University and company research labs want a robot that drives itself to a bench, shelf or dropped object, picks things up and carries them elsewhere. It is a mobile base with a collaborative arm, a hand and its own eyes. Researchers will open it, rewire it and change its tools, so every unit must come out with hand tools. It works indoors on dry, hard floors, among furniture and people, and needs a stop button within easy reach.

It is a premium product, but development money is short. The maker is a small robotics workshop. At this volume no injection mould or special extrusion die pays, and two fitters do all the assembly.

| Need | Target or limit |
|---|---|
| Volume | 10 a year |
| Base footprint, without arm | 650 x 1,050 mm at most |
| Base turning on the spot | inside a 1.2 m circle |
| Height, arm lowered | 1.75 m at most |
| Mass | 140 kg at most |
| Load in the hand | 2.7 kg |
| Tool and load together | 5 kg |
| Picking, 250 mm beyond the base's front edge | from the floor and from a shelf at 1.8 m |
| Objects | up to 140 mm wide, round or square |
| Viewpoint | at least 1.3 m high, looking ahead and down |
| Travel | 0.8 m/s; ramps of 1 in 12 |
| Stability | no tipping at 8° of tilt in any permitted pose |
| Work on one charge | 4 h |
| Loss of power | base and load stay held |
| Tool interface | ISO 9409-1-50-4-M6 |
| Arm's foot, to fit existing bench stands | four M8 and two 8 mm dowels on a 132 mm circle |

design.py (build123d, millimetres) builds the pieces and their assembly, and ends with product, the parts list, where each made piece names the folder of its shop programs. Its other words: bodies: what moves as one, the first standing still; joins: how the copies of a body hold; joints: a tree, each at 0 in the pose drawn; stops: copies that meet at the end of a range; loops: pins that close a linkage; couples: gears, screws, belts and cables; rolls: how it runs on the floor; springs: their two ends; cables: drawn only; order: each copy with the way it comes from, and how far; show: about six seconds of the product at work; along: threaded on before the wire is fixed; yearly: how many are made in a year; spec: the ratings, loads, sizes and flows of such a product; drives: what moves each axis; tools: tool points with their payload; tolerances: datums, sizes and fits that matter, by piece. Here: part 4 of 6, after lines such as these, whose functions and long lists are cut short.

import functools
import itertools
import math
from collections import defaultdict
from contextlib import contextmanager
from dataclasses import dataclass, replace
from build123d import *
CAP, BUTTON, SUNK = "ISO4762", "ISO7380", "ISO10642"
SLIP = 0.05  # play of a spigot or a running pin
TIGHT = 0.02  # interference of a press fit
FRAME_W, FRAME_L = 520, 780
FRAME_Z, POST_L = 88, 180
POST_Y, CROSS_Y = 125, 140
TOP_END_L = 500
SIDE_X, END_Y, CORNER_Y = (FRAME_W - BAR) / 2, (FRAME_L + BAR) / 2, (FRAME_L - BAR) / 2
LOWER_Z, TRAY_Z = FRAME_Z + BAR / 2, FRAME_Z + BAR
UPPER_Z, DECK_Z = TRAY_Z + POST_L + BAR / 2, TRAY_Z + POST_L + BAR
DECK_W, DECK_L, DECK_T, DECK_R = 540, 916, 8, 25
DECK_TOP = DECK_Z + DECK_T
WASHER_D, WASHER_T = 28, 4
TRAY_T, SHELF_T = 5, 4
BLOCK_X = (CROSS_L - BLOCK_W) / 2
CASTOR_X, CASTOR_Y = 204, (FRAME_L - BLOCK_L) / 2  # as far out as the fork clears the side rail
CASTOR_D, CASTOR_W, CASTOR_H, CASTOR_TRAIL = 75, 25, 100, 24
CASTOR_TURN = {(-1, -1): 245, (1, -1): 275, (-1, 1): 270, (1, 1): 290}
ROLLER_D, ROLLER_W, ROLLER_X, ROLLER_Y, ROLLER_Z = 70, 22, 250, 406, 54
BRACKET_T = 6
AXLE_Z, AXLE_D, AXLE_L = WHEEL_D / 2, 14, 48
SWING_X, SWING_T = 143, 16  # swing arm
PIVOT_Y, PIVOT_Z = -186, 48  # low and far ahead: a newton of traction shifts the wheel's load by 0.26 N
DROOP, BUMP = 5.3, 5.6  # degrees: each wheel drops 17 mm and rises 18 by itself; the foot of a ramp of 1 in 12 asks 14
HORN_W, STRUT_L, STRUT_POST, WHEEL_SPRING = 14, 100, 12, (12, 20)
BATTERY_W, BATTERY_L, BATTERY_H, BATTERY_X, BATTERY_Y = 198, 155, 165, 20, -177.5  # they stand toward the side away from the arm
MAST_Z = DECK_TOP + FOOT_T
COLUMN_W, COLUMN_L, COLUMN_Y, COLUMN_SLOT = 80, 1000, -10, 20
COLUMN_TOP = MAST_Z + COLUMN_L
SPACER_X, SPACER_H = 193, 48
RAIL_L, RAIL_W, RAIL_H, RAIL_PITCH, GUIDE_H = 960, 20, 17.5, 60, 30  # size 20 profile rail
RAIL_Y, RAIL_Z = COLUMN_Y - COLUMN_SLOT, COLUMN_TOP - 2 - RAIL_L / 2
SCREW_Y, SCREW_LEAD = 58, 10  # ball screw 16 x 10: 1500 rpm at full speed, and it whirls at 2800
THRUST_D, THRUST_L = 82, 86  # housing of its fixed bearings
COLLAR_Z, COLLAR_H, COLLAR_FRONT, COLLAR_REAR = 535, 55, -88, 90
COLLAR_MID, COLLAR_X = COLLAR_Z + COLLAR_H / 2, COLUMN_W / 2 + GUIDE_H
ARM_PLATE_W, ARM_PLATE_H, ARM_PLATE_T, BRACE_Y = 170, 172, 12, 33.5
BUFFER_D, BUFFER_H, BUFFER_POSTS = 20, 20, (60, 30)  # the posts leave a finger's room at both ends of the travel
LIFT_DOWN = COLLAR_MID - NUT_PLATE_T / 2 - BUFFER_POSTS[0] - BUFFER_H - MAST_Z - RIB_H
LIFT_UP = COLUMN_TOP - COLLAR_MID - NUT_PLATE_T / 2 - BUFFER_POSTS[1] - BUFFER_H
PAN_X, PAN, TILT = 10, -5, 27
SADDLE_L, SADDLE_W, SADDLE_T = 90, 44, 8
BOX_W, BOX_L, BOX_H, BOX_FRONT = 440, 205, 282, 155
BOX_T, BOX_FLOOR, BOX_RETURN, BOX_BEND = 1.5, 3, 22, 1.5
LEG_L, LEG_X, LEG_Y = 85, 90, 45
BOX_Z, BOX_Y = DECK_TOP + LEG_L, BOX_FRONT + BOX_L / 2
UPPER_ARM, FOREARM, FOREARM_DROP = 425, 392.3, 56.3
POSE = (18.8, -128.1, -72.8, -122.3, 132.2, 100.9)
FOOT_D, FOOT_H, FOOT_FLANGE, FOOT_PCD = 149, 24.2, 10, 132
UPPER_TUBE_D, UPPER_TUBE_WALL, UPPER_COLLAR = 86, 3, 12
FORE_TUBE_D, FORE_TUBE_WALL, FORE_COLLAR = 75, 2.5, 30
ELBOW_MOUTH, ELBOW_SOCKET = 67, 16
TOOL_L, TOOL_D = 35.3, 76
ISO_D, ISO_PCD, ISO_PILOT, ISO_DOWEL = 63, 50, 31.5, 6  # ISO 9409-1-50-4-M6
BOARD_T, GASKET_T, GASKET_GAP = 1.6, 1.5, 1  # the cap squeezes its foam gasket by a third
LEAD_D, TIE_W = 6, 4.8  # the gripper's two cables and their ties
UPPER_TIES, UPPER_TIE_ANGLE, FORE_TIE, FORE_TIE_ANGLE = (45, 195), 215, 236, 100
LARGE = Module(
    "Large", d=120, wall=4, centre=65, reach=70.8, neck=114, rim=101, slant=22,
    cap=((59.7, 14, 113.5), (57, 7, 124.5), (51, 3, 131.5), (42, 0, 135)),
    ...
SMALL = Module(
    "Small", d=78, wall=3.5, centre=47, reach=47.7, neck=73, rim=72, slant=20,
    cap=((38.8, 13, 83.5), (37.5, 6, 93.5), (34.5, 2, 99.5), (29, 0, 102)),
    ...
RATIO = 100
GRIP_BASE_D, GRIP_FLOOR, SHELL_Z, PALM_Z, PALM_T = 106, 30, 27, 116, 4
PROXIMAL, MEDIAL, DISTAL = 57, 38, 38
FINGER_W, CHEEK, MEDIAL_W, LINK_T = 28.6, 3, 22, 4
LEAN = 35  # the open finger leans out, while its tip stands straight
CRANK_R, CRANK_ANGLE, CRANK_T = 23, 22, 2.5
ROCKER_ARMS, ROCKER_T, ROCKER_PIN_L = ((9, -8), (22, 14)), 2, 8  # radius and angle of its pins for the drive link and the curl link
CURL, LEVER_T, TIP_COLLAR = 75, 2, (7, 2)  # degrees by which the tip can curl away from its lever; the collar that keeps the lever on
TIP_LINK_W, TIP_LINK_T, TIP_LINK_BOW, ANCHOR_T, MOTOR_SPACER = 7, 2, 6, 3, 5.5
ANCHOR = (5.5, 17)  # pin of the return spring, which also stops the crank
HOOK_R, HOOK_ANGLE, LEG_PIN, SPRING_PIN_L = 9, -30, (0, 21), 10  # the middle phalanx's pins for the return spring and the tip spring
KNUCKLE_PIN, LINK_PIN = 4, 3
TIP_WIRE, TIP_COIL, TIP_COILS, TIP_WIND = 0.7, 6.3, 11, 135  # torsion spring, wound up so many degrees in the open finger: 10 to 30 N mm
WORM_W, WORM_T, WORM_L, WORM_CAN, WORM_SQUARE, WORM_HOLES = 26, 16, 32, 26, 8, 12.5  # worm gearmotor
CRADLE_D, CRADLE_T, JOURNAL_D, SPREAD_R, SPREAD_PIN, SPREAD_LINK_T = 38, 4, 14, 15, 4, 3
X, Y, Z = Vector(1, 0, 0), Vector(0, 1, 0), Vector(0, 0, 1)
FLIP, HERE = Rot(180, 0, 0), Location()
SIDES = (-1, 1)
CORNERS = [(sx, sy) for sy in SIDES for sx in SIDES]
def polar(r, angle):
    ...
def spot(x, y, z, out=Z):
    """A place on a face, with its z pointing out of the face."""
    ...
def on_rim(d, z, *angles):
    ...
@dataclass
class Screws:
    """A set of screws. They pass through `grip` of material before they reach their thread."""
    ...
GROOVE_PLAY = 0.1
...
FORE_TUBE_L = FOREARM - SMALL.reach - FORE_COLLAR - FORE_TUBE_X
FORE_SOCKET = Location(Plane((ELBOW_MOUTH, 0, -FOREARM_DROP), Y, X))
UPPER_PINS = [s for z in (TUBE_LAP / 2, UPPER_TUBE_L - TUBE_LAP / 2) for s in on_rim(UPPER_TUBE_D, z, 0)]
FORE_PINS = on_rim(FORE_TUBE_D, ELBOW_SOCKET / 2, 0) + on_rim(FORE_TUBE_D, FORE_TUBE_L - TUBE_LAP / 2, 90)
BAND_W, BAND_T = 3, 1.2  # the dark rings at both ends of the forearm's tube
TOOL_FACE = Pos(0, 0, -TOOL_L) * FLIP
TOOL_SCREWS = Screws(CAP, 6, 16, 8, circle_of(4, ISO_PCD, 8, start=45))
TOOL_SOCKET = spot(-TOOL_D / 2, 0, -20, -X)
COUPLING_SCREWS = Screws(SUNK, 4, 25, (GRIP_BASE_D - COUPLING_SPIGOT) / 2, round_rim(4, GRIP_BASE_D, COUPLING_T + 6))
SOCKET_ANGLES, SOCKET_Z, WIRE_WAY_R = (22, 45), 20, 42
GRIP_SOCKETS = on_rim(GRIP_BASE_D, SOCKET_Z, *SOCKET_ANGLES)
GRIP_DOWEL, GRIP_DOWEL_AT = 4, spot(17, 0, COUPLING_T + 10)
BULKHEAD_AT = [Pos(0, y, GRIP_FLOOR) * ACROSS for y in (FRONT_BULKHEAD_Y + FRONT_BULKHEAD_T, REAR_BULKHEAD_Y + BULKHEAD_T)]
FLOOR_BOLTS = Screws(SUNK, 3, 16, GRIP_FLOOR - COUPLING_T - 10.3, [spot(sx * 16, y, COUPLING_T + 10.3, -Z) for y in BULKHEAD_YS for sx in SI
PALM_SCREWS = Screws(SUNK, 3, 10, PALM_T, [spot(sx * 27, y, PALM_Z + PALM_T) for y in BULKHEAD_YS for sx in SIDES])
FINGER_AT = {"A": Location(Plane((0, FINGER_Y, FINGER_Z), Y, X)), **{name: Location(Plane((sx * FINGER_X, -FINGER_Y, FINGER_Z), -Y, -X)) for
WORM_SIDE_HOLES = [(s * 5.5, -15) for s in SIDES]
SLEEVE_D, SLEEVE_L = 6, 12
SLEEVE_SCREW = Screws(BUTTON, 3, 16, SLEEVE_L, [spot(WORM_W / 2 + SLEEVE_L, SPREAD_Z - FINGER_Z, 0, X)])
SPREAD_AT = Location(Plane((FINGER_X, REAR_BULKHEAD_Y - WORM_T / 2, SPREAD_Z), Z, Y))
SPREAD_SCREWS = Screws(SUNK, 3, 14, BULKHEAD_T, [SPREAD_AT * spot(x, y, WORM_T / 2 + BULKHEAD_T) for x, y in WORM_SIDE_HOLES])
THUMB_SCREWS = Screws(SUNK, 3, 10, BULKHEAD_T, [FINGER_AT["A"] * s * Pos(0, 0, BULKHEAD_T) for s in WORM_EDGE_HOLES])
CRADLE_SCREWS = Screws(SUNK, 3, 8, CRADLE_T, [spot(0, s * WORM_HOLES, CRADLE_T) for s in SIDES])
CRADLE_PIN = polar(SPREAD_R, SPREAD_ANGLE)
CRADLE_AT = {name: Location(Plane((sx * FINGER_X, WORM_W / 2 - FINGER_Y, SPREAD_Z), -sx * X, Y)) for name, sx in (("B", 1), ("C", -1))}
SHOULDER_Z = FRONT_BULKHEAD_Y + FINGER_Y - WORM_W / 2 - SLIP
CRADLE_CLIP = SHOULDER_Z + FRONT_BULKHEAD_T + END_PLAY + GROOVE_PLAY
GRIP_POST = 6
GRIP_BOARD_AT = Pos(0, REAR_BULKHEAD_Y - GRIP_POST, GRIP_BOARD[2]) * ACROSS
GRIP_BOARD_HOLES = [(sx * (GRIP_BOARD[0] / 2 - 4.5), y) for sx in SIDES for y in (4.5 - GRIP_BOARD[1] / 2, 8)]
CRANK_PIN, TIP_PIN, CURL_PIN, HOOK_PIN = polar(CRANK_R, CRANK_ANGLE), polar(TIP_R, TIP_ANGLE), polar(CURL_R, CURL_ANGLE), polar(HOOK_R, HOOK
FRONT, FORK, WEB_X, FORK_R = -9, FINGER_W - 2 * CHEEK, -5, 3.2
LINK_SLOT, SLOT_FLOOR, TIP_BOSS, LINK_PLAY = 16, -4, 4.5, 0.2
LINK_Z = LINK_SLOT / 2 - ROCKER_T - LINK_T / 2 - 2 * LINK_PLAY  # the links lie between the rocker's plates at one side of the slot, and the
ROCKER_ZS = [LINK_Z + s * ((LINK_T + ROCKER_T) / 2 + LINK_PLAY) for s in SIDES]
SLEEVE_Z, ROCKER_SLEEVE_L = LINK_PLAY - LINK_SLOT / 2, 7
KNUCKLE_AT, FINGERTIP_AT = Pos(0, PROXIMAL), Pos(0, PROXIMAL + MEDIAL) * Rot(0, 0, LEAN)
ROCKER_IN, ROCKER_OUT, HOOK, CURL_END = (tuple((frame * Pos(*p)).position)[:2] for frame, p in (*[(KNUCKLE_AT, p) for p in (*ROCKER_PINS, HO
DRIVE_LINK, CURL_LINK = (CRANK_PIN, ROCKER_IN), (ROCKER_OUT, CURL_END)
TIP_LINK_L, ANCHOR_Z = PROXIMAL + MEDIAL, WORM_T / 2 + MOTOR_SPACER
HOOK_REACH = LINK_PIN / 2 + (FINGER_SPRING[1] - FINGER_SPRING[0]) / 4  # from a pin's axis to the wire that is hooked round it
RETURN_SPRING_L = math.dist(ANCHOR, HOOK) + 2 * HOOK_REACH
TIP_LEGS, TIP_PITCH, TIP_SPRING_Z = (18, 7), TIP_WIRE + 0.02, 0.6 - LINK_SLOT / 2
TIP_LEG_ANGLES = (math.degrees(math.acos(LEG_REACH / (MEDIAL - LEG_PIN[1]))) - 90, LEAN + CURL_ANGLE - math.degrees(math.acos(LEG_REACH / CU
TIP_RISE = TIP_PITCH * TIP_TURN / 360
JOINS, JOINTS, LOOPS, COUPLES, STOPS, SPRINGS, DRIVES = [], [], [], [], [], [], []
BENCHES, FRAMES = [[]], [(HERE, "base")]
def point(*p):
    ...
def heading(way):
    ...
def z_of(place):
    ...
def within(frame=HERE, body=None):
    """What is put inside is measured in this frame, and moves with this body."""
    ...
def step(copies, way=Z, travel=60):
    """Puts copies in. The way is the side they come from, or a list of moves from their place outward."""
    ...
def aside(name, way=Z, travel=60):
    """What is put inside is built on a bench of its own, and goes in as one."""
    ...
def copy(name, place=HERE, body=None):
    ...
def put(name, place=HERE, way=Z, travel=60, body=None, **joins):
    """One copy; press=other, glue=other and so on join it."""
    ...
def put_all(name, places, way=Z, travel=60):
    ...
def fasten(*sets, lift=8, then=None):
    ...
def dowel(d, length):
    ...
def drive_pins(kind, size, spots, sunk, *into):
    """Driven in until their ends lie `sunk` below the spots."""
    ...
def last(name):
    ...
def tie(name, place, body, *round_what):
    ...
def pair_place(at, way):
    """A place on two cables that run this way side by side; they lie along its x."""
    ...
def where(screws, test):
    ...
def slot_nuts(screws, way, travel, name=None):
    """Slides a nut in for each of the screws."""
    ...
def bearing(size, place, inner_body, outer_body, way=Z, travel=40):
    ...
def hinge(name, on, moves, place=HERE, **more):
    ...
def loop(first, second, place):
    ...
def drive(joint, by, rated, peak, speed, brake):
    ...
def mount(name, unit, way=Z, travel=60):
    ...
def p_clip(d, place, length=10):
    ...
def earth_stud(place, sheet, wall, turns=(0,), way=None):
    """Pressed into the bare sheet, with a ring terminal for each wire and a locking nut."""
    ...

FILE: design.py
# ---------------------------------------------------------------- base
STRUTS = Screws(CAP, 6, 10, STRUT_WASHER_T, [spot(sx * STRUT_X, RAIL_FRONT - STRUT_WASHER_T, LOWER_Z, -Y) for sx in SIDES])  # the studs of the strut posts
SIDE_DECK_SCREWS = where(DECK_SCREWS, lambda p: abs(p.Y) < CORNER_Y)
ROLLER_GAP = FRAME_Z - BRACKET_T - ROLLER_Z - ROLLER_W
SIDE_NAME, END_NAME = {-1: "left", 1: "right"}, {-1: "front", 1: "rear"}  # as seen from the front


def build_lower_frame():
    put("Lower side rail", side_rail_place(-1, LOWER_Z))
    for sy in SIDES:
        with aside(f"{END_NAME[sy]} cross rail", X):
            put("Cross rail", cross_rail_place(sy * CROSS_Y, LOWER_Z))
            for sx in SIDES:
                for screws in [pivot_block_screws(sx), STRUTS] * (sy < 0) + [tray_screws(sy)[1]]:
                    slot_nuts(where(screws, lambda p: p.X * sx > 0), sx * X, 180)
    for sx in SIDES:
        if sx > 0:
            put("Lower side rail", side_rail_place(sx, LOWER_Z), X)
        put_all("Castor block", [Pos(sx * BLOCK_X, sy * CASTOR_Y, BLOCK_Z) * turned(sx) for sy in SIDES])
        fasten(side_screws(sx, LOWER_Z, [*CROSS_PLACES, *BLOCK_PLACES]))


def build_lower_ends():
    for sy in SIDES:
        put("Lower end rail", cross_rail_place(sy * END_Y, LOWER_Z), sy * Y)
        fasten(end_screws(sy))
    for sx, sy in CORNERS:
        slot_nuts(some(bracket_screws(sx, sy), 0, 1), sy * Y, 70)
        slot_nuts(some(bracket_screws(sx, sy), 1, 2), sx * X, 80)


def build_corner(sx, sy):
    name = f"{END_NAME[sy]} {SIDE_NAME[sx]}"
    with aside(f"{name} roller", -Z), within(Pos(sx * ROLLER_X, sy * ROLLER_Y, ROLLER_Z)):
        roller = put("Roller", body=f"{name} roller")
        JOINS.append([bearing(608, HERE, "base", f"{name} roller", -Z)[1], roller, "press"])
        put("Roller inner spacer", Pos(0, 0, ROLLER_BEARING[2]))
        JOINS.append([bearing(608, Pos(0, 0, ROLLER_W - ROLLER_BEARING[2]), "base", f"{name} roller")[1], roller, "press"])
        put("Roller spacer", Pos(0, 0, -ROLLER_GAP), -Z)
        put("Roller spacer", Pos(0, 0, ROLLER_W))
        put("Roller bracket", FRAMES[-1][0].inverse() * bracket_place(sx, sy))
        fasten(Screws(CAP, 8, 50, 0, [spot(0, 0, -ROLLER_GAP, -Z)]))
        put("Lock nut M8", Pos(0, 0, FRAME_Z - ROLLER_Z))
        hinge(f"{name} roller", "base", f"{name} roller")
    fasten(bracket_screws(sx, sy))
    with within(Pos(sx * CASTOR_X, sy * CASTOR_Y, CASTOR_H) * Rot(0, 0, CASTOR_TURN[sx, sy])):
        step([copy("Castor head"), copy("Castor fork", body=f"{name} fork"), copy("Castor wheel", CASTOR_AXLE, f"{name} castor")], -Z)
        hinge(f"{name} swivel", "base", f"{name} fork")
        hinge(f"{name} castor", f"{name} fork", f"{name} castor", CASTOR_AXLE)


def build_wheel_unit(sx, swing):
    wheel, upright = f"{SIDE_NAME[sx]} wheel", turned(sx)
    arm = put("Swing arm", swing_place(sx))
    with within(wheel_unit_place(sx)):
        motor = [copy("Wheel gearmotor", upright), copy("Wheel gearmotor shaft", body=wheel)]
        step([*motor, copy("Brake release lever", upright * RELEASE_AT)], -Z, 70)
        fasten(GEARMOTOR_SCREWS)
        with within(body=wheel):
            put("Wheel key", Location(Plane((AXLE_D / 2 - 3, 0, HUB_Z + HUB_L / 2), Z, X)), X, 20)
            put("Wheel hub")
            put("Shaft end washer", Pos(0, 0, HUB_Z + HUB_L))
            fasten(Screws(CAP, 6, 16, 0, [spot(0, 0, HUB_Z + HUB_L + END_WASHER_T)]))
            step([copy("Wheel rim"), copy("Tyre")])
            fasten(RIM_SCREWS)
    hinge(wheel, swing, wheel, swing_place(sx))
    drive(wheel, motor, rated=14, peak=30, speed=600, brake=True)
    return arm


def build_suspension(sx, mouth):
    """Each wheel swings on its own pivot and spring, so it follows the floor whatever the other one meets."""
    swing = f"{SIDE_NAME[sx]} swing"
    with aside(f"{SIDE_NAME[sx]} pivot", -Y):
        block = put("Pivot block", pivot_block_place(sx))
        for s in SIDES:
            put("Pivot bush", spot(sx * PIVOT_BLOCK_X + s * PIVOT_BLOCK[0] / 2, PIVOT_Y, PIVOT_Z, s * X), s * X, 20, press=block)
    fasten(pivot_block_screws(sx))
    put("Strut washer", mouth, -Y, 20)
    put("Strut post", mouth * Pos(0, 0, STRUT_WASHER_T), -Y, 20)
    washer = put("Strut washer", mouth * Pos(0, 0, STRUT_WASHER_T + STRUT_POST), -Y, 20)
    hinge(swing, "base", swing, swing_place(sx) * Pos(*PIVOT), range=[-DROOP, BUMP])  # the wheel drops over a hollow in the floor
    with aside(f"{SIDE_NAME[sx]} wheel unit", -Z, 160), within(body=swing):
        arm = build_wheel_unit(sx, swing)
    with within(spot(sx * (SWING_X + SWING_T + GROOVE_PLAY - PIVOT_L), PIVOT_Y, PIVOT_Z, sx * X), swing):
        pivot = put("Pivot pin", HERE, -Z, PIVOT_L + 6)
        put("Circlip 14", Pos(0, 0, PIVOT_L), Z, 20, snap=pivot)
    put("Set screw M5x6", spot(sx * STRUT_X, PIVOT_Y, PIVOT_Z - PIVOT_D / 2 - 6, -Z), -Z, 20, swing)
    head = mouth * Pos(0, 0, STRUT_FOOT + STRUT_L)
    horn = head * Pos(0, 0, -SEAT_T - PRELOAD_L)
    spring = put("Wheel spring", horn, -Z, 40)
    put("Spring seat", head * FLIP, -Y, SEAT_L + 5)
    put("Strut screw", head, -Y, STRUT_L + 15)
    STOPS.extend([{"joint": swing, "at": -DROOP, "between": [arm, washer]}, {"joint": swing, "at": BUMP, "between": [arm, "Cross rail-1"]}])
    SPRINGS.append({"copy": spring, "from": [swing, point(horn.position)], "to": ["base", point((horn * Pos(0, 0, PRELOAD_L)).position)]})


def build_trays():
    with aside("front tray", Z, 140):
        put("Front tray", tray_place(-1))
        put_all("Guard standoff", [Pos(x, y, FLOOR_Z) for x, y in STAND_POSTS])
        put_all("Sensor standoff", [Pos(x, y, FLOOR_Z) for x, y in IMU_POSTS])
        fasten(STAND_FEET, IMU_FEET)
    with aside("rear tray", Z, 140):
        tray = put("Rear tray", tray_place(1))
        earth_stud(FRAME_EARTH, tray, TRAY_T)
        put_all("Shelf standoff", [Pos(x, y, FLOOR_Z) for x, y in SHELF_POSTS])
        fasten(SHELF_FEET)
    fasten(*tray_screws(-1), *tray_screws(1), BLOCK_HANGERS)
    put("Battery fence", FENCE_PLACES[1])
    fasten(moved(FENCE_SCREWS, FENCE_PLACES[1]))
    for name, unit in (("Network switch", SWITCH), ("Base computer", COMPUTER), ("Inverter", INVERTER), ("Converter", CONVERTER), ("Contactor", CONTACTOR), ("Main fuse", FUSE),
                       ("Charging socket", CHARGE_SOCKET), ("Brake release switch", RELEASE_SWITCH)):
        mount(name, unit)
    put("Computer guard", STAND_PLACE)
    fasten(STAND_SCREWS)
    put("Inertial sensor", Pos(*IMU_AT, FLOOR_Z + IMU_POST))
    fasten(Screws(CAP, 3, 6, BOARD_T, [spot(x, y, FLOOR_Z + IMU_POST + BOARD_T) for x, y in IMU_POSTS]))
    put("Driver shelf", SHELF_PLACE)
    fasten(SHELF_SCREWS)
    for place in DRIVER.places:
        step([copy("Motor driver", place), copy("Motor driver terminals", place * Pos(0, 8 - DRIVER.depth / 2, DRIVER.height))])
    fasten(DRIVER.screws)
    mount("Gateway", GATEWAY)
    mount("Fuse block", FUSE_BLOCK)
    mount("Stability monitor", MONITOR)


def build_batteries():
    """They slide in and out between the posts of the left side."""
    way_out = [-42 * Y, -300 * X]
    for place, way in zip(BATTERY_PLACES[::-1], ([-(BATTERY_W + BATTERY_GAP) * X, *way_out], way_out)):
        step([copy("Battery", place), copy("Battery plug", place * POWER_SOCKET)], way)
    put("Battery fence", FENCE_PLACES[0], [12 * Z, -460 * X])
    fasten(moved(FENCE_SCREWS, FENCE_PLACES[0]))
    put_all("Battery rod", [Pos(x, y, TRAY_Z - 9 + BATTERY_ROD) for x, y in RODS], -Z, BATTERY_ROD)
    put_all("Lock nut M6", [Pos(x, y, TRAY_Z) * FLIP for x, y in RODS], -Z)
    put("Battery bar", Pos(BATTERY_X, BATTERY_Y, FLOOR_Z + BATTERY_H))
    put_all("Lock nut M6", [Pos(x, y, FLOOR_Z + BATTERY_H + DECK_T) for x, y in RODS])


def build_upper_frame():
    for sx in SIDES:
        angles = {(sy, way): moved(ANGLE_SCREWS, angle_place(sx, sy, way)) for sy in SIDES for way in (1, -1)}
        for sy in SIDES:
            slot_nuts(some(angles[sy, 1], 0, 1), sy * Y, 70)
        put_all("Post", [Pos(seat.position.X, seat.position.Y, TRAY_Z + POST_L / 2) for seat in post_screws(sx, LOWER_Z, -1).seats])
        fasten(post_screws(sx, LOWER_Z, -1))
        for screws in angles.values():
            slot_nuts(some(screws, 1, 2), Z, POST_L)
        put("Upper side rail", side_rail_place(sx, UPPER_Z))
        for screws in (FOOT_SCREWS, SIDE_DECK_SCREWS):
            for sy in SIDES:
                slot_nuts(where(screws, lambda p: p.X * sx > 0 and p.Y * sy > 0), sy * Y, FRAME_L / 2 + 20)
        for sy in SIDES:
            slot_nuts(some(angles[sy, -1], 0, 1), sy * Y, 70)
        fasten(post_screws(sx, UPPER_Z, 1))
        put_all("Angle bracket", [angle_place(sx, *key) for key in angles], sx * X, 40)
        fasten(*angles.values(), lift=16, then=40 * sx * X)
    put_all("Cross rail", [cross_rail_place(y, UPPER_Z) for y in CROSS_PLACES])
    fasten(*[side_screws(sx, UPPER_Z, CROSS_PLACES) for sx in SIDES])


def build_deck():
    ends = {sy: where(DECK_SCREWS, lambda p: p.Y * sy > CORNER_Y) for sy in SIDES}
    with aside("deck", Z, 60):
        deck = put("Deck", DECK_PLACE)
        earth_stud(DECK_EARTH, deck, DECK_T)
        for y, d in DECK_CABLE_HOLES:
            put(f"Snap bush {d}", DECK_PLACE * spot(0, y, 0, -Z), -Z, 20, snap=deck)
        for sy in SIDES:
            put("Upper end rail", cross_rail_place(sy * END_Y, UPPER_Z), -Z)
            slot_nuts(ends[sy], X, TOP_END_L + 20)
            put_all("Deck washer", ends[sy].under(WASHER_T))
            fasten(ends[sy])
        step([copy(name, LIDAR_PLACE) for name in ("Lidar base", "Lidar chassis", "Lidar window", "Lidar lid")])
        put_all("Box leg", [Pos(x, y, DECK_TOP + LEG_L / 2) for x, y in LEG_PLACES])
        fasten(LIDAR_SCREWS, LEG_SCREWS)
    put_all("Deck washer", SIDE_DECK_SCREWS.under(WASHER_T))
    fasten(SIDE_DECK_SCREWS)

# ---------------------------------------------------------------- mast
def build_carriage():
    put("Left cheek", CHEEK_AT[-1])
    put("Nut plate", NUT_PLATE_AT, X)
    put("Collar rear", REAR_AT, Y)
    fasten(nut_plate_screws(-1), rear_screws(-1))
    put("Ledge", LEDGE_AT, -X)
    put_all("Arm brace", BRACE_AT)
    fasten(LEDGE_SCREWS, TOE_SCREWS, BRACE_FEET)
    put("Long guide shim", guide_place(-1) * Pos(0, 0, GUIDE_H), X)
    put("Long guide block", guide_place(-1), X)
    fasten(guide_screws(-1))
    plate = put("Arm plate", ARM_PLATE_AT, -X)
    fasten(BRACE_SCREWS, PLATE_FEET)
    put_all("Cleat", CLEAT_AT)
    fasten(CLEAT_SCREWS)
    for place in ARM_DOWELS:
        put(dowel(8, 20), FOOT * place * Pos(0, 0, -ARM_PLATE_T + 1), -X, 30, press=plate)
    put("Collar front", FRONT_AT, -Y)
    put("Right cheek", CHEEK_AT[1], X)
    fasten(NOSE_SCREW, FRONT_SCREWS, nut_plate_screws(1), rear_screws(1))
    p_clip(2 * LEAD_D, LEDGE_CLIP)
    for place, post in zip(BUFFERS, BUFFER_POSTS):
        put(f"Buffer post {post}", place, z_of(place), 30)
    return [put("Buffer", place * Pos(0, 0, post), z_of(place), 30) for place, post in zip(BUFFERS, BUFFER_POSTS)]


def build_mast():
    put("Foot plate", FOOT_PLACE)
    with within(THRUST_PLACE):
        with aside("fixed bearing", -Z):
            put("Thrust housing")
            put("Thrust shim", Pos(0, 0, THRUST_SEAT), Z, 40)
            for k in (2, 1):
                bearing(7001, Pos(0, 0, -k * THRUST_BEARING[2]), "lift screw", "base")
    fasten(THRUST_SCREWS)
    with aside("column", Z, 60):
        put("Column", COLUMN_PLACE)
        for k, way in enumerate((-Z, Z)):
            slot_nuts(some(SENSOR_SCREWS, k, k + 1), way, 200, "Column nut M4")
        for sy in SIDES:
            slot_nuts(moved(GUSSET_CLAMP, mast_side(sy)), -Z, 100, "Column nut M6")
        for sx in SIDES:
            put("Nut strip", rail_place(sx), Z, COLUMN_L)
            put("Guide rail", rail_place(sx), sx * X)
            fasten(moved(RAIL_SCREWS, rail_place(sx)))
        put_all("Limit sensor", SENSOR_SCREWS.seats, Y)
        fasten(SENSOR_SCREWS)
    fasten(COLUMN_SCREWS)
    put_all("Gusset spacer", [Pos(sx * SPACER_X, COLUMN_Y, MAST_Z) for sx in SIDES])
    ribs = {}
    for sy in SIDES:
        with within(mast_side(sy)):
            with aside(f"{END_NAME[sy]} gusset", -Y):
                put("Gusset", GUSSET_AT)
                ribs[sy] = put_all("Foot rib", RIB_AT, -Y)
                fasten(RIB_SCREWS)
            fasten(GUSSET_CLAMP, SPACER_SCREWS, GUSSET_FEET, RIB_FEET)
    with within(THRUST_PLACE, "lift screw"):
        with aside("ball screw", Z, 70):  # its end stands on the anvil while the top bearing is pressed on; the nut plate's bore passes over that bearing
            screw, nut = step([copy("Ball screw"), copy("Ball nut", Pos(0, 0, NUT_Z - DECK_TOP), "carriage")])
            inner, _ = bearing(6000, Pos(0, 0, SCREW_TOP), "lift screw", "base")
            JOINS.append([inner, screw, "press"])
            put("Circlip 10", Pos(0, 0, SCREW_TOP + TOP_BEARING[2] + GROOVE_PLAY), Z, 20, snap=screw)
        put("Thrust collar", Pos(0, 0, LOCK_NUT_Z), -Z, THRUST_L)
        put("Bearing lock nut", Pos(0, 0, LOCK_NUT_Z) * FLIP, -Z, THRUST_L)
        with aside("lift motor", -Z):
            motor = step([copy("Lift motor", Pos(0, 0, -THRUST_L), "base"), copy("Lift motor shaft", Pos(0, 0, -THRUST_L - MOTOR_SHAFT_IN))])
            coupler = put("Coupler", Pos(0, 0, COUPLING_Z), clamp=motor[1])
        JOINS.append([coupler, screw, "clamp"])
        hinge("lift screw", "base", "lift screw")
    fasten(LIFT_MOTOR_SCREWS)
    with within(body="carriage"):
        with aside("carriage", Z, COLUMN_TOP - COLLAR_Z + 60):
            buffers = build_carriage()
        put("Guide block", guide_place(1), Z, COLUMN_TOP - COLLAR_Z + 60)
        put("Guide shim", guide_place(1) * Pos(0, 0, GUIDE_H), Z, 80)
        fasten(guide_screws(1), NUT_SCREWS)
    bracket = put("Top bracket", TOP_AT)
    p_clip(2 * HEAD_LEAD_D, HEAD_CLIP)
    put("Column cap", TOP_CAP_AT)
    fasten(TOP_SCREWS)
    JOINTS.append({"name": "lift", "type": "slide", "on": "base", "moves": "carriage", "at": [0, RAIL_Y, COLLAR_MID], "axis": [0, 0, 1], "range": [-LIFT_DOWN, LIFT_UP]})
    COUPLES.append({"follows": "lift screw", "drive": "lift", "ratio": -360 / SCREW_LEAD, "between": [screw, nut], "unit": True})
    STOPS.extend([{"joint": "lift", "at": -LIFT_DOWN, "between": [buffers[0], ribs[1][1]]}, {"joint": "lift", "at": LIFT_UP, "between": [buffers[1], bracket]}])
    drive("lift", motor, rated=700, peak=2100, speed=250, brake=True)


def build_head():
    with within(PAN_AT):
        pan = step([copy("Pan servo"), copy("Pan horn", Rot(0, 0, PAN), "head yoke")])
        fasten(SERVO_EARS)
    with within(YOKE_AT, "head yoke"):
        put("Yoke")
        fasten(PAN_SCREWS)
    tilt = step([copy("Tilt servo", TILT_SERVO_AT, "head"), copy("Tilt horn", TILT_SERVO_AT * Rot(0, 0, -TILT), "head yoke")], Z, 80)
    with within(YOKE_AT, "head yoke"):
        fasten(tilt_screws(-1), tilt_screws(1))
    with within(SADDLE_AT, "head"):
        put("Camera saddle")
        fasten(SADDLE_SCREWS)
        put("Depth camera", Pos(0, 0, SADDLE_T))
        fasten(CAMERA_SCREWS)
    hinge("head pan", "base", "head yoke", YOKE_AT, range=[-150 - PAN, 150 - PAN])
    hinge("head tilt", "head yoke", "head", TILT_SERVO_AT, range=[-45 - TILT, 75 - TILT])
    drive("head pan", pan, rated=1.2, peak=6, speed=360, brake=False)
    drive("head tilt", tilt, rated=1.2, peak=6, speed=360, brake=False)


# ---------------------------------------------------------------- control box
def build_box():
    door_way = Y * (BOX_L + 20)
    with aside("control box", Z, 60):
        shell = put("Box shell")
        for seat in HATCH_SCREWS.under(2 * BOX_T) + DOOR_SCREWS.under(2 * BOX_T):
            put("Clinch nut M4", seat * FLIP, [-12 * z_of(seat), BOX_H * Z], press=shell)
        put("Clinch nut M5", WALL_SCREW.under(CLIP_LEGS + BOX_T)[0] * FLIP, [12 * X, BOX_H * Z], press=shell)
        floor = put("Box floor", way=-Z, weld=shell)
        roof = put("Box roof", ROOF_AT, weld=shell)
        earth_stud(MAINS_EARTH, floor, BOX_FLOOR, (0, -150), [20 * Z, door_way])
        earth_stud(FLOOR_EARTH, floor, BOX_FLOOR, way=[20 * Z, door_way])
        p_clip(BUNDLE_D, WALL_CLIP, WALL_SCREW.length)
        put("Snap bush 36", spot(*FLOOR_CABLE_HOLE, 0, -Z), -Z, 20, snap=floor)
        for place in (STOP_AT, ROUTER_AT):
            put("Snap bush 12", place * spot(0, 0, -BOX_T, -Z), [-30 * Z, door_way], snap=roof)
        for name, place in (("Key switch", LOCK_AT), ("Cable gland", INLET_AT)):
            put(name, place, -Y)
            put("Panel nut M16", place * Pos(0, 0, -BOX_T) * FLIP, [30 * Y, -40 * X, door_way])
        put("Handle", HANDLE_AT)
        step([copy(name, STOP_AT) for name in ("Stop base", "Stop lid", "Stop collar", "Stop button")])
        put("Router", ROUTER_AT)
        fasten(*ROOF_SCREWS.values())
        put("Fan", GRILLE_AT * Pos(0, 0, -BOX_T), [-40 * X, door_way])
        put("Fan grille", GRILLE_AT, X)
        put("Box hatch", HATCH_AT, X)
        fasten(FAN_SCREWS, HATCH_SCREWS)
        put_all("Lock nut M4", [seat * FLIP for seat in FAN_SCREWS.under(FAN_SCREWS.grip + FAN_T)], [-20 * X, door_way])
        mount("Brake chopper", CHOPPER, Y, BOX_L)
        mount("Safety relay", SAFETY_RELAY, Y, BOX_L)
        for place in ARM_CONTACTOR.places:
            put("Arm contactor", place, Y, BOX_L)
        fasten(ARM_CONTACTOR.screws)
        put_all("Safety board standoff", [SAFETY_AT * Pos(x, y) for x, y in SAFETY_HOLES], [12 * Z, door_way])
        fasten(SAFETY_FEET)
        put("Safety board", SAFETY_AT * Pos(0, 0, SAFETY_POST), [5 * Z, door_way])
        fasten(Screws(CAP, 3, 6, BOARD_T, [SAFETY_AT * spot(x, y, SAFETY_POST + BOARD_T) for x, y in SAFETY_HOLES]), lift=30, then=door_way)
        mount("Arm supply", SUPPLY, Y, BOX_L)
        mount("Arm computer", ARM_COMPUTER, Y, BOX_L)
    fasten(FLOOR_SCREWS, lift=55, then=door_way)
    with aside("door", Y):
        earth_stud(DOOR_EARTH, put("Box door", DOOR_AT), BOX_T, (180,))
        put("Reset button", RESET_AT, Y)
        put("Panel nut M16", RESET_AT * Pos(0, 0, -BOX_T) * FLIP, -Y, 30)
    fasten(DOOR_SCREWS)


# ---------------------------------------------------------------- arm
def build_module(name, j, turn, housing_body, output_body):
    """A joint module in the housing's frame; its output stands at `turn`."""
    output, rotor_body, star_body, pin_body = Rot(0, 0, turn), f"{name} rotor", f"{name} star", f"{name} brake"
    front, rear = (BEARING_NUMBERS[size] for size in (j.front, j.rear))
    with within(body=housing_body):
        housing = put(f"{j.name} housing")
        with aside(f"{name} cartridge", -Z, j.board_z + 10):
            _, flexspline, wave = step([copy(f"{j.name} gear case"), copy(f"{j.name} flexspline", output, output_body), copy(f"{j.name} wave generator", Pos(0, 0, j.wave_z), rotor_body)])
            with aside(f"{name} shaft", -Z, j.board_z + 10):
                shaft = put(f"{j.name} rotor shaft", body=rotor_body)
                inner, outer = bearing(front, HERE, rotor_body, output_body, -Z)
            JOINS.extend([[inner, shaft, "press"], [outer, flexspline, "press"], [wave, shaft, "press"]])
            with aside(f"{name} grease wall"):
                put(f"{j.name} shaft seal", Pos(0, 0, baffle_top(j)), Z, 20, press=put(f"{j.name} grease wall"))
            put(f"{j.name} O-ring", Pos(0, 0, baffle_top(j) + CORD_ROOM / 2))
            with aside(f"{name} magnets"), within(Pos(0, 0, j.stack_z), rotor_body):
                carrier = put(f"{j.name} rotor hub", glue=shaft)
                rotor = put(f"{j.name} rotor", way=-Z, glue=carrier)
            JOINS.append([bearing(rear, Pos(0, 0, j.end_wall), rotor_body, housing_body)[0], shaft, "press"])
            put(f"{j.name} preload washer", Pos(0, 0, j.end_wall + j.rear[2]), Z, 40)
            with aside(f"{name} motor", Z, j.board_z):
                can = put(f"{j.name} motor can")
                put(f"{j.name} lead bush", Pos(*lead_hole(j), j.can_top), Z, 20, snap=can)
                stator = put(f"{j.name} stator", way=-Z, glue=can)
            with within(body=rotor_body):
                levels = [Pos(0, 0, z) for z in brake_stack(j)]
                put(f"{j.name} backing ring")
                put(f"{j.name} friction ring", levels[0])
                star = put(f"{j.name} brake star", levels[1], body=star_body)
                lining = put(f"{j.name} friction ring", levels[2])
                put(f"{j.name} disc spring", levels[3])
                put(f"{j.name} brake shim", levels[4])
                put(f"Circlip {j.tail}", levels[5], snap=shaft)
                put(f"{j.name} code disc", press=shaft)
        fasten(flange_screws(j))
        put(f"{j.name} joint seal", Pos(0, 0, j.start - j.felt), -Z, glue=housing)
        with within(output, output_body):
            with aside(f"{name} hub", -Z, tube_length(j) + 10):
                hub = put(f"{j.name} hub")
                put(f"{j.name} cable tube", press=hub)
            fasten(output_screws(j))
        put_all(f"{j.name} board standoff", post_spots(j, j.can_top))
        with aside(f"{name} board"), within(Pos(0, 0, j.board_z)):
            board = put(f"{j.name} driver board")
            put(f"{j.name} tube bush", Pos(0, 0, BOARD_T), Z, 20, snap=board)
            brake = Pos(*polar(j.pin_r, PIN_ANGLE), BOARD_T)
            solenoid = step([copy(f"{j.name} brake solenoid", brake), copy(f"{j.name} brake pin", brake * Pos(0, 0, SOLENOID_L - 4 - pin_length(j)), pin_body)])
            JOINS.append([solenoid[0], board, "solder"])  # by the tabs of its frame, which are not drawn
            collar = put(f"{j.name} brake collar", Pos(*polar(j.pin_r, PIN_ANGLE), BRAKE_STROKE - j.posts[0]), -Z, 20, pin_body, press=solenoid[1])
            STOPS.append({"joint": pin_body, "at": -BRAKE_STROKE, "between": [collar, can]})
            JOINTS.append({"name": pin_body, "type": "slide", "on": housing_body, "moves": pin_body, "at": point(brake.position), "axis": heading(Z), "range": [-BRAKE_STROKE, 0], "holds_by": solenoid})
        with within(Pos(0, 0, magnet_z(j)), output_body):
            put(f"{j.name} magnet ring")
            put(f"Set screw M3x{MAGNET_SCREW}", on_rim(j.tube - 2 * TUBE_STEP - TIGHT + 2 * MAGNET_SCREW, MAGNET_H / 2, 180)[0], -X, 10)
        put_all(f"{j.name} cap standoff", post_spots(j, j.board_z + BOARD_T))
        put(f"{j.name} cap gasket", rim_of(j), Z, 70)
        put(f"{j.name} cap", HERE, Z, 70)
        put_all("Sealing screw", cap_screws(j).seats, Z, 40)
    housing_moves = name in ("base joint", "shoulder joint")
    on, moves = (output_body, housing_body) if housing_moves else (housing_body, output_body)
    angle = -turn if housing_moves else turn
    # The controller's range for every joint. As on any arm of this kind, its planner keeps the links off the deck and the column, and the wrists within the slack of the outer cables.
    hinge(name, on, moves, range=[-360 - angle, 360 - angle])
    hinge(rotor_body, housing_body, rotor_body)
    hinge(star_body, rotor_body, star_body, holds_by=[lining, star])
    COUPLES.append({"follows": rotor_body, "drive": name, "ratio": RATIO if housing_moves else -RATIO, "between": [wave, flexspline], "unit": True})
    # Rated is the gear's figure for its full life at 2000 rpm; the peak is what it may repeat. Standing stretched right out with the payload, base joint and shoulder
    # need 111 N m and the wrists 13: over the one, and under the other.
    drive(name, (stator, rotor), j.rated, j.peak, speed=180, brake=True)


BEARING_NUMBERS = {LARGE.front: 6806, LARGE.rear: 6805, SMALL.front: 6804, SMALL.rear: 6802}
BASE_JOINT = FOOT * Pos(0, 0, FOOT_H) * Rot(0, 0, POSE[0])
SHOULDER_JOINT = BASE_JOINT * neck_of(LARGE) * Rot(0, 0, POSE[1])
ELBOW_JOINT = SHOULDER_JOINT * Pos(UPPER_ARM, 0, 0) * Rot(0, 0, 180)
ELBOW = ELBOW_JOINT * Rot(0, 0, POSE[2])
WRIST_1 = ELBOW * Pos(FOREARM, 0, SMALL.centre - FOREARM_DROP) * Rot(0, 180, 0)
WRIST_2 = WRIST_1 * Rot(0, 0, POSE[3]) * neck_of(SMALL).inverse()
WRIST_3 = WRIST_2 * Rot(0, 0, POSE[4]) * neck_of(SMALL).inverse()
TOOL = WRIST_3 * Rot(0, 0, POSE[5])
GRIPPER = TOOL * TOOL_FACE
UPPER_TUBE_AT = SHOULDER_JOINT * neck_of(LARGE) * Pos(0, 0, UPPER_COLLAR)
FORE_TUBE_AT = ELBOW * FORE_SOCKET * Pos(0, 0, -ELBOW_SOCKET)


def fix_spigot(j, place, socket, spigot, d=0):
    drive_pins("Pull dowel", j.pin, [place * s for s in pin_spots(j, spigot_bore(j) + 2 * j.pin[1] + 2)], 0, socket, spigot)
    fasten(moved(neck_screws(j, d), place))


def draw_flange(neck):
    with within(neck):
        for seat in TUBE_SCREWS.seats:
            fasten(replace(TUBE_SCREWS, seats=[seat]), lift=2, then=Vector(seat.position.X, seat.position.Y, 0) / 2)


def build_arm():
    with within(FOOT, "carriage"):
        foot = put("Arm foot", CHANNEL_AT)
        fasten(ARM_BOLTS.on(FOOT))
    with within(body="carriage"):
        with aside("arm plug", Y):
            plug = put("Arm plug", PLUG_CLIP * clip_eye(PLUG_D) * Pos(0, 0, -PLUG_DROP))
            put(f"P-clip {PLUG_D}", PLUG_CLIP, Z, PLUG_L, clamp=plug)
        fasten(clip_screw(PLUG_D, PLUG_CLIP))
    with aside("shoulder", -X, 40):
        with within(BASE_JOINT):
            build_module("base joint", LARGE, -POSE[0], "shoulder", "carriage")
        housing, hub = last("Large housing"), last("Large hub")
        with within(SHOULDER_JOINT), aside("shoulder joint"):
            build_module("shoulder joint", LARGE, -POSE[1], "upper arm", "shoulder")
        with within(body="shoulder"):
            fix_spigot(LARGE, BASE_JOINT * neck_of(LARGE), housing, last("Large hub"))
    with within(body="carriage"):
        fix_spigot(LARGE, FOOT * Pos(0, 0, FOOT_H), foot, hub)
    necks = [joint * neck_of(LARGE) for joint in (SHOULDER_JOINT, ELBOW_JOINT)]
    with within(body="upper arm"):
        with aside("upper tube", z_of(necks[0])):
            tube = put("Upper tube", UPPER_TUBE_AT)
            ends = [put("Upper tube end", neck, -z_of(neck), glue=tube) for neck in necks]
            for place, end in zip(UPPER_PINS, ends):
                drive_pins("Grooved pin", LAP_PIN, [UPPER_TUBE_AT * place], 0.2, tube, end)
        draw_flange(necks[0])
        fix_spigot(LARGE, necks[0], last("Large housing"), ends[0])
        with within(ELBOW_JOINT), aside("elbow joint", -X):
            build_module("elbow joint", LARGE, POSE[2], "upper arm", "forearm")
        draw_flange(necks[1])
        fix_spigot(LARGE, necks[1], last("Large housing"), ends[1])
    neck = WRIST_1 * neck_of(SMALL)
    with within(body="forearm"):
        with aside("forearm", -z_of(ELBOW)):
            elbow = put("Elbow", ELBOW)
            tube = put("Forearm tube", FORE_TUBE_AT, -z_of(neck), glue=elbow)
            for level in (ELBOW_SOCKET, FORE_TUBE_L - BAND_W):
                put("Forearm band", FORE_TUBE_AT * Pos(0, 0, level), -z_of(neck), FORE_TUBE_L, press=tube)
            spigot = put("Forearm tube end", neck, -z_of(neck), glue=tube)
            for place, sunk, other in zip(FORE_PINS, (-4, 0.2), (elbow, spigot)):
                drive_pins("Grooved pin", LAP_PIN, [FORE_TUBE_AT * place], sunk, tube, other)
        fix_spigot(LARGE, ELBOW, elbow, last("Large hub"), LARGE.neck + 2)
    links = ("forearm", "wrist 1", "wrist 2", "hand")
    for k, joint in enumerate((WRIST_1, WRIST_2, WRIST_3)):
        with within(joint, links[k]):
            with aside(f"wrist {k + 1} joint", -X):
                build_module(f"wrist {k + 1} joint", SMALL, POSE[3 + k], links[k], links[k + 1])
            fix_spigot(SMALL, neck_of(SMALL), last("Small housing"), spigot)
        spigot = last("Small hub")
    with within(TOOL, "hand"):
        flange = put("Tool flange", way=-Z)
        fix_spigot(SMALL, HERE, flange, spigot, TOOL_D)
        put("Socket M8", TOOL_SOCKET, -X, 30)
        put(dowel(ISO_DOWEL, 12), TOOL_FACE * Pos(0, ISO_PCD / 2, -6), -Z, 30, press=flange)


# ---------------------------------------------------------------- gripper
CLOSED, WRAP, WRAP_FROM, CURL_FROM, SPREAD = 88, 79, 60, 40, (-9, 16)
WORM_DRIVE = dict(rated=4, peak=7, speed=48, brake=False)  # the torque is that of the last, slow squeeze and the speed that of the free run; the worm locks itself
SPRING_W = -4.5


def toward(start, end, w):
    """A place at `start`, with its x pointing to `end`."""
    return Pos(*start, w) * Rot(0, 0, math.degrees(math.atan2(end[1] - start[1], end[0] - start[0])))


def pin(d, length, at, w=0, way=Z, **joins):
    return put(dowel(d, length), Pos(*at, w - length / 2), way, FINGER_W + 5, **joins)

def build_phalanges(letter, side):
    """The three phalanges with the linkage in them, in the frame of the leaning finger."""
    proximal, medial, distal, rocker = (f"{part} {letter}" for part in ("proximal", "medial", "distal", "rocker"))
    pad, cheek = Location(Plane((0, 0, 0), Y, -X)), (SPRING_PIN_L - MEDIAL_W) / 2
    plate = put("Rocker plate", KNUCKLE_AT * Pos(0, 0, ROCKER_ZS[0]), body=rocker)
    pins = [pin(LINK_PIN, ROCKER_PIN_L, at, LINK_Z, body=rocker, press=plate) for at in (ROCKER_IN, ROCKER_OUT)]
    put("Drive link", toward(*DRIVE_LINK, LINK_Z), Z, 15, f"drive link {letter}")
    put("Curl link", toward(*CURL_LINK, LINK_Z), Z, 15, f"curl link {letter}")
    put("Rocker plate", KNUCKLE_AT * Pos(0, 0, ROCKER_ZS[1]), Z, 15, rocker, press=pins)
    middle = put("Medial phalanx", KNUCKLE_AT, -X, 30, medial)
    put("Rocker sleeve", KNUCKLE_AT * Pos(0, 0, SLEEVE_Z), X, 30, medial)
    coil_place = Pos(0, PROXIMAL + MEDIAL, TIP_SPRING_Z)
    coil_spring = put("Tip spring", coil_place, X, 30, medial)
    spring_place = toward(ANCHOR, HOOK, SPRING_W) * Rot(0, 90, 0) * Rot(0, 0, 90) * Pos(0, 0, -HOOK_REACH)
    spring = put("Finger spring", spring_place, X, 30, proximal)
    for at in (HOOK, (LEG_PIN[0], PROXIMAL + LEG_PIN[1])):
        pin(LINK_PIN, SPRING_PIN_L, at, cheek, -Z, body=medial, press=middle)
    third = put("Distal phalanx", FINGERTIP_AT, Y, 30, distal)
    axle = pin(KNUCKLE_PIN, 32, (0, PROXIMAL + MEDIAL), side * 2.5, side * Z, body=distal, press=third)  # both stand out for the tip lever
    curl_pin = pin(LINK_PIN, 30, CURL_END, side * 1.4, side * Z, body=distal, press=third)
    first = put("Proximal phalanx", HERE, -Y, 80, proximal)
    pin(KNUCKLE_PIN, 28, (0, PROXIMAL), body=proximal, press=first)
    stop_pin = pin(LINK_PIN, 28, ANCHOR, body=proximal, press=first)
    put("Long pad", Pos(FRONT, 33) * pad, -X, 20, proximal, glue=first)
    put("Short pad", KNUCKLE_AT * Pos(FRONT + 2, MEDIAL / 2) * pad, -X, 20, medial, glue=middle)
    put("Tip pad", FINGERTIP_AT * Pos(FRONT, 24) * pad, -X, 20, distal, glue=third)
    legs = [coil_place * Rot(0, 0, angle) * Pos(TIP_COIL / 2, way * length, z) for angle, length, z, way in zip(TIP_LEG_ANGLES, TIP_LEGS, (0, TIP_RISE), SIDES)]
    SPRINGS.append({"copy": spring, "from": [proximal, point(spring_place.position)], "to": [medial, point((spring_place * Pos(0, 0, RETURN_SPRING_L)).position)]})
    SPRINGS.append({"copy": coil_spring, "from": [medial, point(legs[0].position)], "to": [distal, point(legs[1].position)]})
    return first, middle, stop_pin, axle, curl_pin


def build_finger(letter, on, side):
    """The tip link lies on one side of the finger: -1 or 1 along z."""
    crank, proximal, medial, distal, rocker, drive_link, curl_link, tip_link, tip_lever, finger, wrap, curl = (
        f"{part} {letter}" for part in ("crank", "proximal", "medial", "distal", "rocker", "drive link", "curl link", "tip link", "tip lever", "finger", "wrap", "curl"))
    lean, out = Rot(0, 0, -LEAN), side * Z
    fingertip, lever_face = lean * FINGERTIP_AT, ANCHOR_Z + ANCHOR_T
    tip_pin = fingertip * spot(*TIP_PIN, side * lever_face, out)
    motor = step([copy("Worm gearmotor", body=on), copy("Worm gearmotor output", lean, crank)])
    with within(lean):
        cranks = [put("Crank", Pos(0, 0, s * (MEDIAL_W - CRANK_T) / 2), s * Z, 15, crank) for s in SIDES]
        with aside(f"finger {letter} phalanges", Y, 40):
            first, middle, stop_pin, axle, curl_pin = build_phalanges(letter, side)
        pin(KNUCKLE_PIN, 28, (0, 0), body=proximal, press=first)
        pin(LINK_PIN, 22, CRANK_PIN, body=crank, press=cranks)
        hinge(finger, on, crank, range=[0, CLOSED], after={wrap: 0, curl: 0})  # the springs keep a free finger straight; from 63 degrees the palm stops the first phalanx, and it folds
        hinge(proximal, crank, proximal)
        hinge(wrap, proximal, medial, KNUCKLE_AT, range=[0, WRAP], after={finger: WRAP_FROM, curl: 0})  # in use the object or the palm stops the first phalanx, and the crank turns on
        loop(medial, distal, FINGERTIP_AT)
        hinge(drive_link, crank, drive_link, Pos(*CRANK_PIN))
        hinge(rocker, proximal, rocker, KNUCKLE_AT)
        hinge(curl_link, rocker, curl_link, Pos(*ROCKER_OUT))
        loop(drive_link, rocker, Pos(*ROCKER_IN))
        loop(curl_link, distal, Pos(*CURL_END))
        STOPS.extend({"joint": wrap, "at": at, "between": pair} for at, pair in ((0, [middle, first]), (WRAP, [stop_pin, cranks[0]])))
    with within(body=on):
        put_all("Motor spacer", [spot(x, y, side * WORM_T / 2, out) for x, y in WORM_SIDE_HOLES], out, 20)
        anchor = put("Anchor plate", Pos(0, 0, side * (ANCHOR_Z + ANCHOR_T / 2)), out, 20)
        fasten(Screws(BUTTON, 3, 16, MOTOR_SPACER + ANCHOR_T, [spot(x, y, side * (ANCHOR_Z + ANCHOR_T), out) for x, y in WORM_SIDE_HOLES]))
    lever = put("Tip lever", fingertip * Pos(0, 0, side * (lever_face - LEVER_T / 2)), out, 20, tip_lever)
    put("Tip collar", fingertip * spot(0, 0, side * (lever_face + SLIP), out), out, 20, distal, press=axle)
    put("Tip link", Pos(*TIP_PIN, side * (lever_face + LINK_PLAY + TIP_LINK_T / 2)) * lean, out, 20, tip_link)
    put("Link pin", spot(*TIP_PIN, side * lever_face, out), out, 20, on, press=anchor)
    put("Link pin", tip_pin, out, 20, tip_lever, press=lever)
    hinge(tip_link, on, tip_link, Pos(*TIP_PIN))
    hinge(tip_lever, tip_link, tip_lever, tip_pin)
    hinge(curl, tip_lever, distal, fingertip, range=[0, CURL], after={finger: WRAP_FROM, wrap: CURL_FROM})  # the object curls the tip, and the tip spring brings it back
    STOPS.extend({"joint": curl, "at": at, "between": [curl_pin, lever]} for at in (0, CURL))
    drive(finger, motor, **WORM_DRIVE)


def build_swinging_finger(letter):
    with within(FINGER_AT[letter]):
        build_finger(letter, f"cradle {letter}", -1 if letter == "B" else 1)
    with within(CRADLE_AT[letter], f"cradle {letter}"):
        cradle = put("Cradle")
        fasten(CRADLE_SCREWS)
        put(dowel(SPREAD_PIN, 8), Pos(*CRADLE_PIN), Z, 20, press=cradle)
    return cradle


def build_gripper():
    link_ends = [(CRADLE_AT[letter] * Pos(*CRADLE_PIN, CRADLE_T + 0.4 + SPREAD_LINK_T / 2)).position for letter in "BC"]
    cradles = [build_swinging_finger("B")]
    put("Spread link", Location(Plane(link_ends[0], link_ends[1] - link_ends[0], Y)), Y, 30, "spread link")
    with aside("finger C", -Y, 40):
        cradles.append(build_swinging_finger("C"))
    with aside("front bulkhead", Y, 30):
        bulkhead = put("Front bulkhead", BULKHEAD_AT[0])
        for letter in "BC":
            put("Cradle bush", CRADLE_AT[letter] * Pos(0, 0, SHOULDER_Z + SLIP), Y, 20, press=bulkhead)
    for letter, cradle in zip("BC", cradles):
        put(f"Circlip {JOURNAL_D}", CRADLE_AT[letter] * Pos(0, 0, CRADLE_CLIP), Y, 20, f"cradle {letter}", snap=cradle)
    with aside("rear bulkhead", Y, 40):
        put("Rear bulkhead", BULKHEAD_AT[1])
        with aside("finger A", Y, 40), within(FINGER_AT["A"]):
            build_finger("A", "hand", -1)
        fasten(THUMB_SCREWS)
        motor = step([copy("Worm gearmotor", SPREAD_AT), copy("Spread motor output", SPREAD_AT, "cradle B")], -Y, 30)
        fasten(SPREAD_SCREWS)
        put_all("Gripper board standoff", [GRIP_BOARD_AT * Pos(x, y, -GRIP_POST) for x, y in GRIP_BOARD_HOLES], -Y, 30)
        put("Gripper board", GRIP_BOARD_AT, -Y, 30)
        fasten(Screws(CAP, 3, 5, BOARD_T, [GRIP_BOARD_AT * spot(x, y, BOARD_T) for x, y in GRIP_BOARD_HOLES]))
    palm = put("Palm", Pos(0, 0, PALM_Z), Z, 130)
    fasten(PALM_SCREWS)
    put("Palm pad", Pos(0, 0, PALM_Z + PALM_T), Z, 130, glue=palm)
    put("Gripper shell", way=-Z, travel=110)
    put("Gripper base", way=-Z)
    fasten(FLOOR_BOLTS)
    for socket in GRIP_SOCKETS:
        put("Socket M8", socket, z_of(socket), 30)
    for letter in "BC":
        with within(FINGER_AT[letter], f"cradle {letter}"):  # on the spreading axis; the shell steadies it
            put("Finger sleeve", SLEEVE_SCREW.under(SLEEVE_L)[0], X, 20)
            fasten(SLEEVE_SCREW)
    hinge("spread", "hand", "cradle B", CRADLE_AT["B"], range=list(SPREAD))
    hinge("spread C", "hand", "cradle C", CRADLE_AT["C"])
    hinge("spread link", "cradle B", "spread link", spot(*link_ends[0], Y))
    loop("spread link", "cradle C", spot(*link_ends[1], Y))
    drive("spread", motor, **WORM_DRIVE)


build_lower_frame()
for side, strut in zip(SIDES, STRUTS.under(STRUT_WASHER_T)):
    build_suspension(side, strut)
build_lower_ends()
build_trays()
build_upper_frame()
build_batteries()
build_deck()
for corner in CORNERS:
    build_corner(*corner)
with aside("mast", Z, 230):
    build_mast()
fasten(FOOT_SCREWS)
for level in SLOT_CLIPS:
    put("Slot clip", Location(Plane((COLUMN_SLOT, COLUMN_REAR, level), Z, Y)), Y, 20, snap="Column-1")
build_head()
with within(BOX_AT):
    build_box()
build_arm()
with within(GRIPPER, "hand"):
    coupling = put("Gripper coupling")
    fasten(TOOL_SCREWS)
    put(dowel(GRIP_DOWEL, 12), GRIP_DOWEL_AT * Pos(0, 0, -6), Z, 20, press=coupling)
    with aside("gripper"):
        build_gripper()
    fasten(COUPLING_SCREWS)
for level in UPPER_TIES:
    tie("Upper cable tie", UPPER_TUBE_AT * Pos(0, 0, level) * Rot(0, 0, UPPER_TIE_ANGLE), "upper arm", "Upper tube-1")
tie("Forearm cable tie", FORE_TUBE_AT * Pos(0, 0, FORE_TIE) * Rot(0, 0, FORE_TIE_ANGLE), "forearm", "Forearm tube-1")
PAIR = Vector(2.4, 1.4, 1.6)  # from the middle of a loose pair to one of its cables
PAIR_TIES = [("shoulder", pair_place((-337, -20, 558), (-9, 0, 3))), ("shoulder", pair_place((-385, -32, 711), (6, -1, 8))),
             ("forearm", pair_place((-505, -325, 675), (-2, 0, -9))), ("forearm", pair_place((-335, -340, 685), (7, -3, 6))),
             ("forearm", pair_place((-308, -588, 775), (3, -6, -8))), ("forearm", pair_place((-195, -607, 827), (3, 0, 9))), ("hand", pair_place((-196, -593, 957), (-3, 2, 9)))]
HEAD_TIE = ("base", Pos(10, 105, 792) * Rot(0, -6, 0))
for body, place in PAIR_TIES:
    tie("Gripper lead tie", place, body)
tie("Head lead tie", HEAD_TIE[1], HEAD_TIE[0])


# ================================================================ cables
RED, BLACK_WIRE, TEAL, GREY_WIRE, CREAM, EARTH = "#c0281e rubber", "black rubber", "#2b8f93 rubber", "#a9adb3 rubber", "#d9d4c0 rubber", "#9bbf2a rubber"
GATEWAY_TOP, TERMINAL_TOP = SHELF_Z + SHELF_T + GATEWAY.height, SHELF_Z + SHELF_T + DRIVER.height + 16


def run(body, *points, frame=HERE):
    """Points of a cable on one body; a fourth entry is the line along which it passes there."""
    return [(body, (frame * Pos(p[:3])).position, (frame * Pos(p[3])).position - frame.position if p[3:] else None) for p in points]


def cable(d, finish, *runs):
    marks = [mark for stretch in runs for mark in stretch]
    chords = [b[1] - a[1] for a, b in zip(marks, marks[1:])]
    ways = [(a.normalized() * b.length + b.normalized() * a.length).normalized() for a, b in zip(chords, chords[1:])]
    first, last = (2 * chord.normalized() * chord.normalized().dot(way) - way for chord, way in ((chords[0], ways[0]), (chords[-1], ways[-1])))
    ways = [line * math.copysign(1, line.dot(way)) if line is not None else way for (_, _, line), way in zip(marks, [first, *ways, last])]
    return {"d": d, "finish": finish, "through": [[body, [round(v, 2) for v in p], [round(v, 4) for v in way]] for (body, p, _), way in zip(marks, ways)]}


def fixed(d, finish, *points, frame=HERE):
    return cable(d, finish, run("base", *points, frame=frame))


def tube_lead(j, frame, housing, output):
    """From a module's board over the top and out through its cable tube."""
    r, top = TOOL_PLUG_R / 2 if output == "hand" else 3.1 * j.cable, tube_length(j) - j.web
    frame *= Rot(0, 0, {"forearm": WRIST_PLUG_TURN, "hand": TOOL_PLUG_TURN}.get(output, 0))
    return (run(housing, (0, -2 * r, j.board_z + BOARD_T, Z), (0, -2 * r, top, Z), (0, -r, top + r, Y), (0, 0, top, Z), frame=frame)
            + run(output, (0, 0, 10, Z), (0, 0, -j.web, Z), frame=frame))


def neck_lead(j, frame, housing):
    """From a module's board over its rim and down into the neck."""
    r, x, top = 3.1 * j.cable, (j.board + j.d) / 4 - j.wall / 2 + 0.1, j.board_z + BOARD_T
    return run(housing, (x - 2 * r, 0, top, Z), (x - r, 0, top + r, X), (x, 0, top, Z), (x, 0, j.centre + r, Z), (x + r, 0, j.centre, X), frame=frame)


def motor_lead(j, frame, housing):
    return cable(j.lead, RED, run(housing, *[(*lead_hole(j), z) for z in (j.stack_z + j.stack + j.winding, j.can_top, j.board_z)], frame=frame))


def coil(turns, grow, fall):
    """Spare cable that lies round the box's legs."""
    return [((195 - grow * k / 8) * math.cos(a), BOX_Y + 4 + (112 - grow * k / 8) * math.sin(a), DECK_TOP + 52 - fall * k / 8)
            for k, a in ((k, math.radians(45 * k - 35)) for k in range(8 * turns + 7))]


def through_clip(body, d, place, x=0, y=0, way=1):
    """Two points that lead a cable straight through a P-clip, x and y off its middle."""
    return run(body, *[(x, y, way * s * CLIP_W / 2, Z) for s in SIDES], frame=place * clip_eye(d))


def through_tie(at, d, s):
    return run(at[0], *[(s * d / 2, 0, z, Z) for z in (-2, 2)], frame=at[1])


def lug_end(place, level, turn=0):
    """Where a wire enters a ring terminal, and the line along which it does."""
    frame = place * Pos(0, 0, level) * Rot(0, 0, turn)
    return (*(frame * Pos(LUG_L - 1, 0, 2.45)).position, (frame * Pos(X)).position - frame.position)


def gripper_lead(s, finish, socket, approach):
    """From the base over the outside of the arm; s is -1 or 1 for the two of the pair."""
    shift, ties = Pos(s * PAIR), [through_tie(at, LEAD_D, s) for at in PAIR_TIES]
    upper, fore = (UPPER_TUBE_D + LEAD_D) / 2 + 0.3, (FORE_TUBE_D + LEAD_D) / 2 + 0.3
    on_upper = [(*polar(upper + off, UPPER_TIE_ANGLE + turn + 3.8 * s), z + s * skew) for off, turn, z, skew in
                ((15, 70, -2, 2), (8, 28, 14, 2), (0, 0, 42, 0), (0, 0, 60, 0), (0, 0, 180, 0), (0, 0, 200, 0), (2, -25, 232, 3), (4, -70, 246, 3))]
    on_fore = [(*polar(fore + off, FORE_TIE_ANGLE + turn + 4.3 * s), z) for off, turn, z in ((12, -50, 282), (4, -14, 272), (0, 0, 242), (0, 0, 228), (5, 18, 190))]
    return cable(LEAD_D, finish,
                 run("base", (-52, 226, GATEWAY_TOP - 1.6 * s, Z), (-43, 231, 283), (-16, 247, 307), (0, BOX_Y, 335), (-6, 282, 380), (-40, 345, 404), (-130, 402, 410), (-208, 418, 460), (-228, 416, 560), (-228, 396, 645), frame=shift),
                 through_clip("base", BUNDLE_D, BOX_AT * WALL_CLIP, 3 * s, 3.9),
                 run("base", (-243, 296, 636), (-253, 318, 520), (-256, 334, 410), (-256, 272, 350), (-246, 172, 362), (-196, 112, 386), (-138, 66, 445), frame=shift),
                 run("carriage", (-100, 14, 500), (-104, -24, 534), frame=shift),
                 through_clip("carriage", 2 * LEAD_D, LEDGE_CLIP, 3 * s),
                 run("carriage", (-205, -32, 540), (-262, -22, 546), frame=shift),
                 ties[0], run("shoulder", (-390, -25, 592), (-411, -30, 650), frame=shift), ties[1],
                 run("upper arm", *on_upper, frame=UPPER_TUBE_AT),
                 run("upper arm", (-405, -275, 880), (-420, -300, 820), (-452, -325, 752), frame=shift),
                 ties[2], run("forearm", (-494, -320, 638), (-452, -316, 628), (-400, -320, 642), frame=shift),
                 ties[3], run("forearm", (-275, -365, 748), (-222, -390, 812), frame=shift),
                 run("forearm", *on_fore, frame=FORE_TUBE_AT),
                 run("forearm", (-314, -490, 845), (-314, -545, 828), frame=shift), ties[4], run("forearm", (-271, -602, 753), (-225, -607, 774), frame=shift), ties[5],
                 run("hand", (-187, -600, 892), frame=shift), ties[6],
                 run("hand", *[(*polar(r, a), z) for r, a, z in approach], frame=GRIPPER), run("hand", (0, 0, 25, Z), (0, 0, 22, Z), frame=GRIPPER * socket))


def wire_way(k):
    """From one of the gripper's sockets up through its base."""
    angle = SOCKET_ANGLES[k]
    return (*polar(GRIP_BASE_D / 2 - 7, angle), SOCKET_Z + 1.5), (*polar(WIRE_WAY_R + 0.5, angle), SOCKET_Z + 5), (*polar(WIRE_WAY_R, angle), GRIP_FLOOR, Z)


def head_lead(s, finish, *end):
    up = [(-48, 262, GATEWAY_TOP, Z), (-39, 262, 283), (-11, 261, 306), (0, BOX_Y, 335), (8, 232, 378), (14, 150, 405), (10, 112, 480), (21, 105, 586), (24, 105, 669)]
    shift = Pos(s * HEAD_LEAD_D / 2, 0, 0)
    return cable(HEAD_LEAD_D, finish, run("base", *up, frame=shift), through_tie(HEAD_TIE, HEAD_LEAD_D, s), run("base", (-2, 105, 921), (-16, 106, 1050), (-29, 108, 1200), frame=shift),
                 through_clip("base", 2 * HEAD_LEAD_D, HEAD_CLIP, s * HEAD_LEAD_D / 2), run("base", (-32, 96, 1384), (-18, 58, 1395), frame=shift), *end)
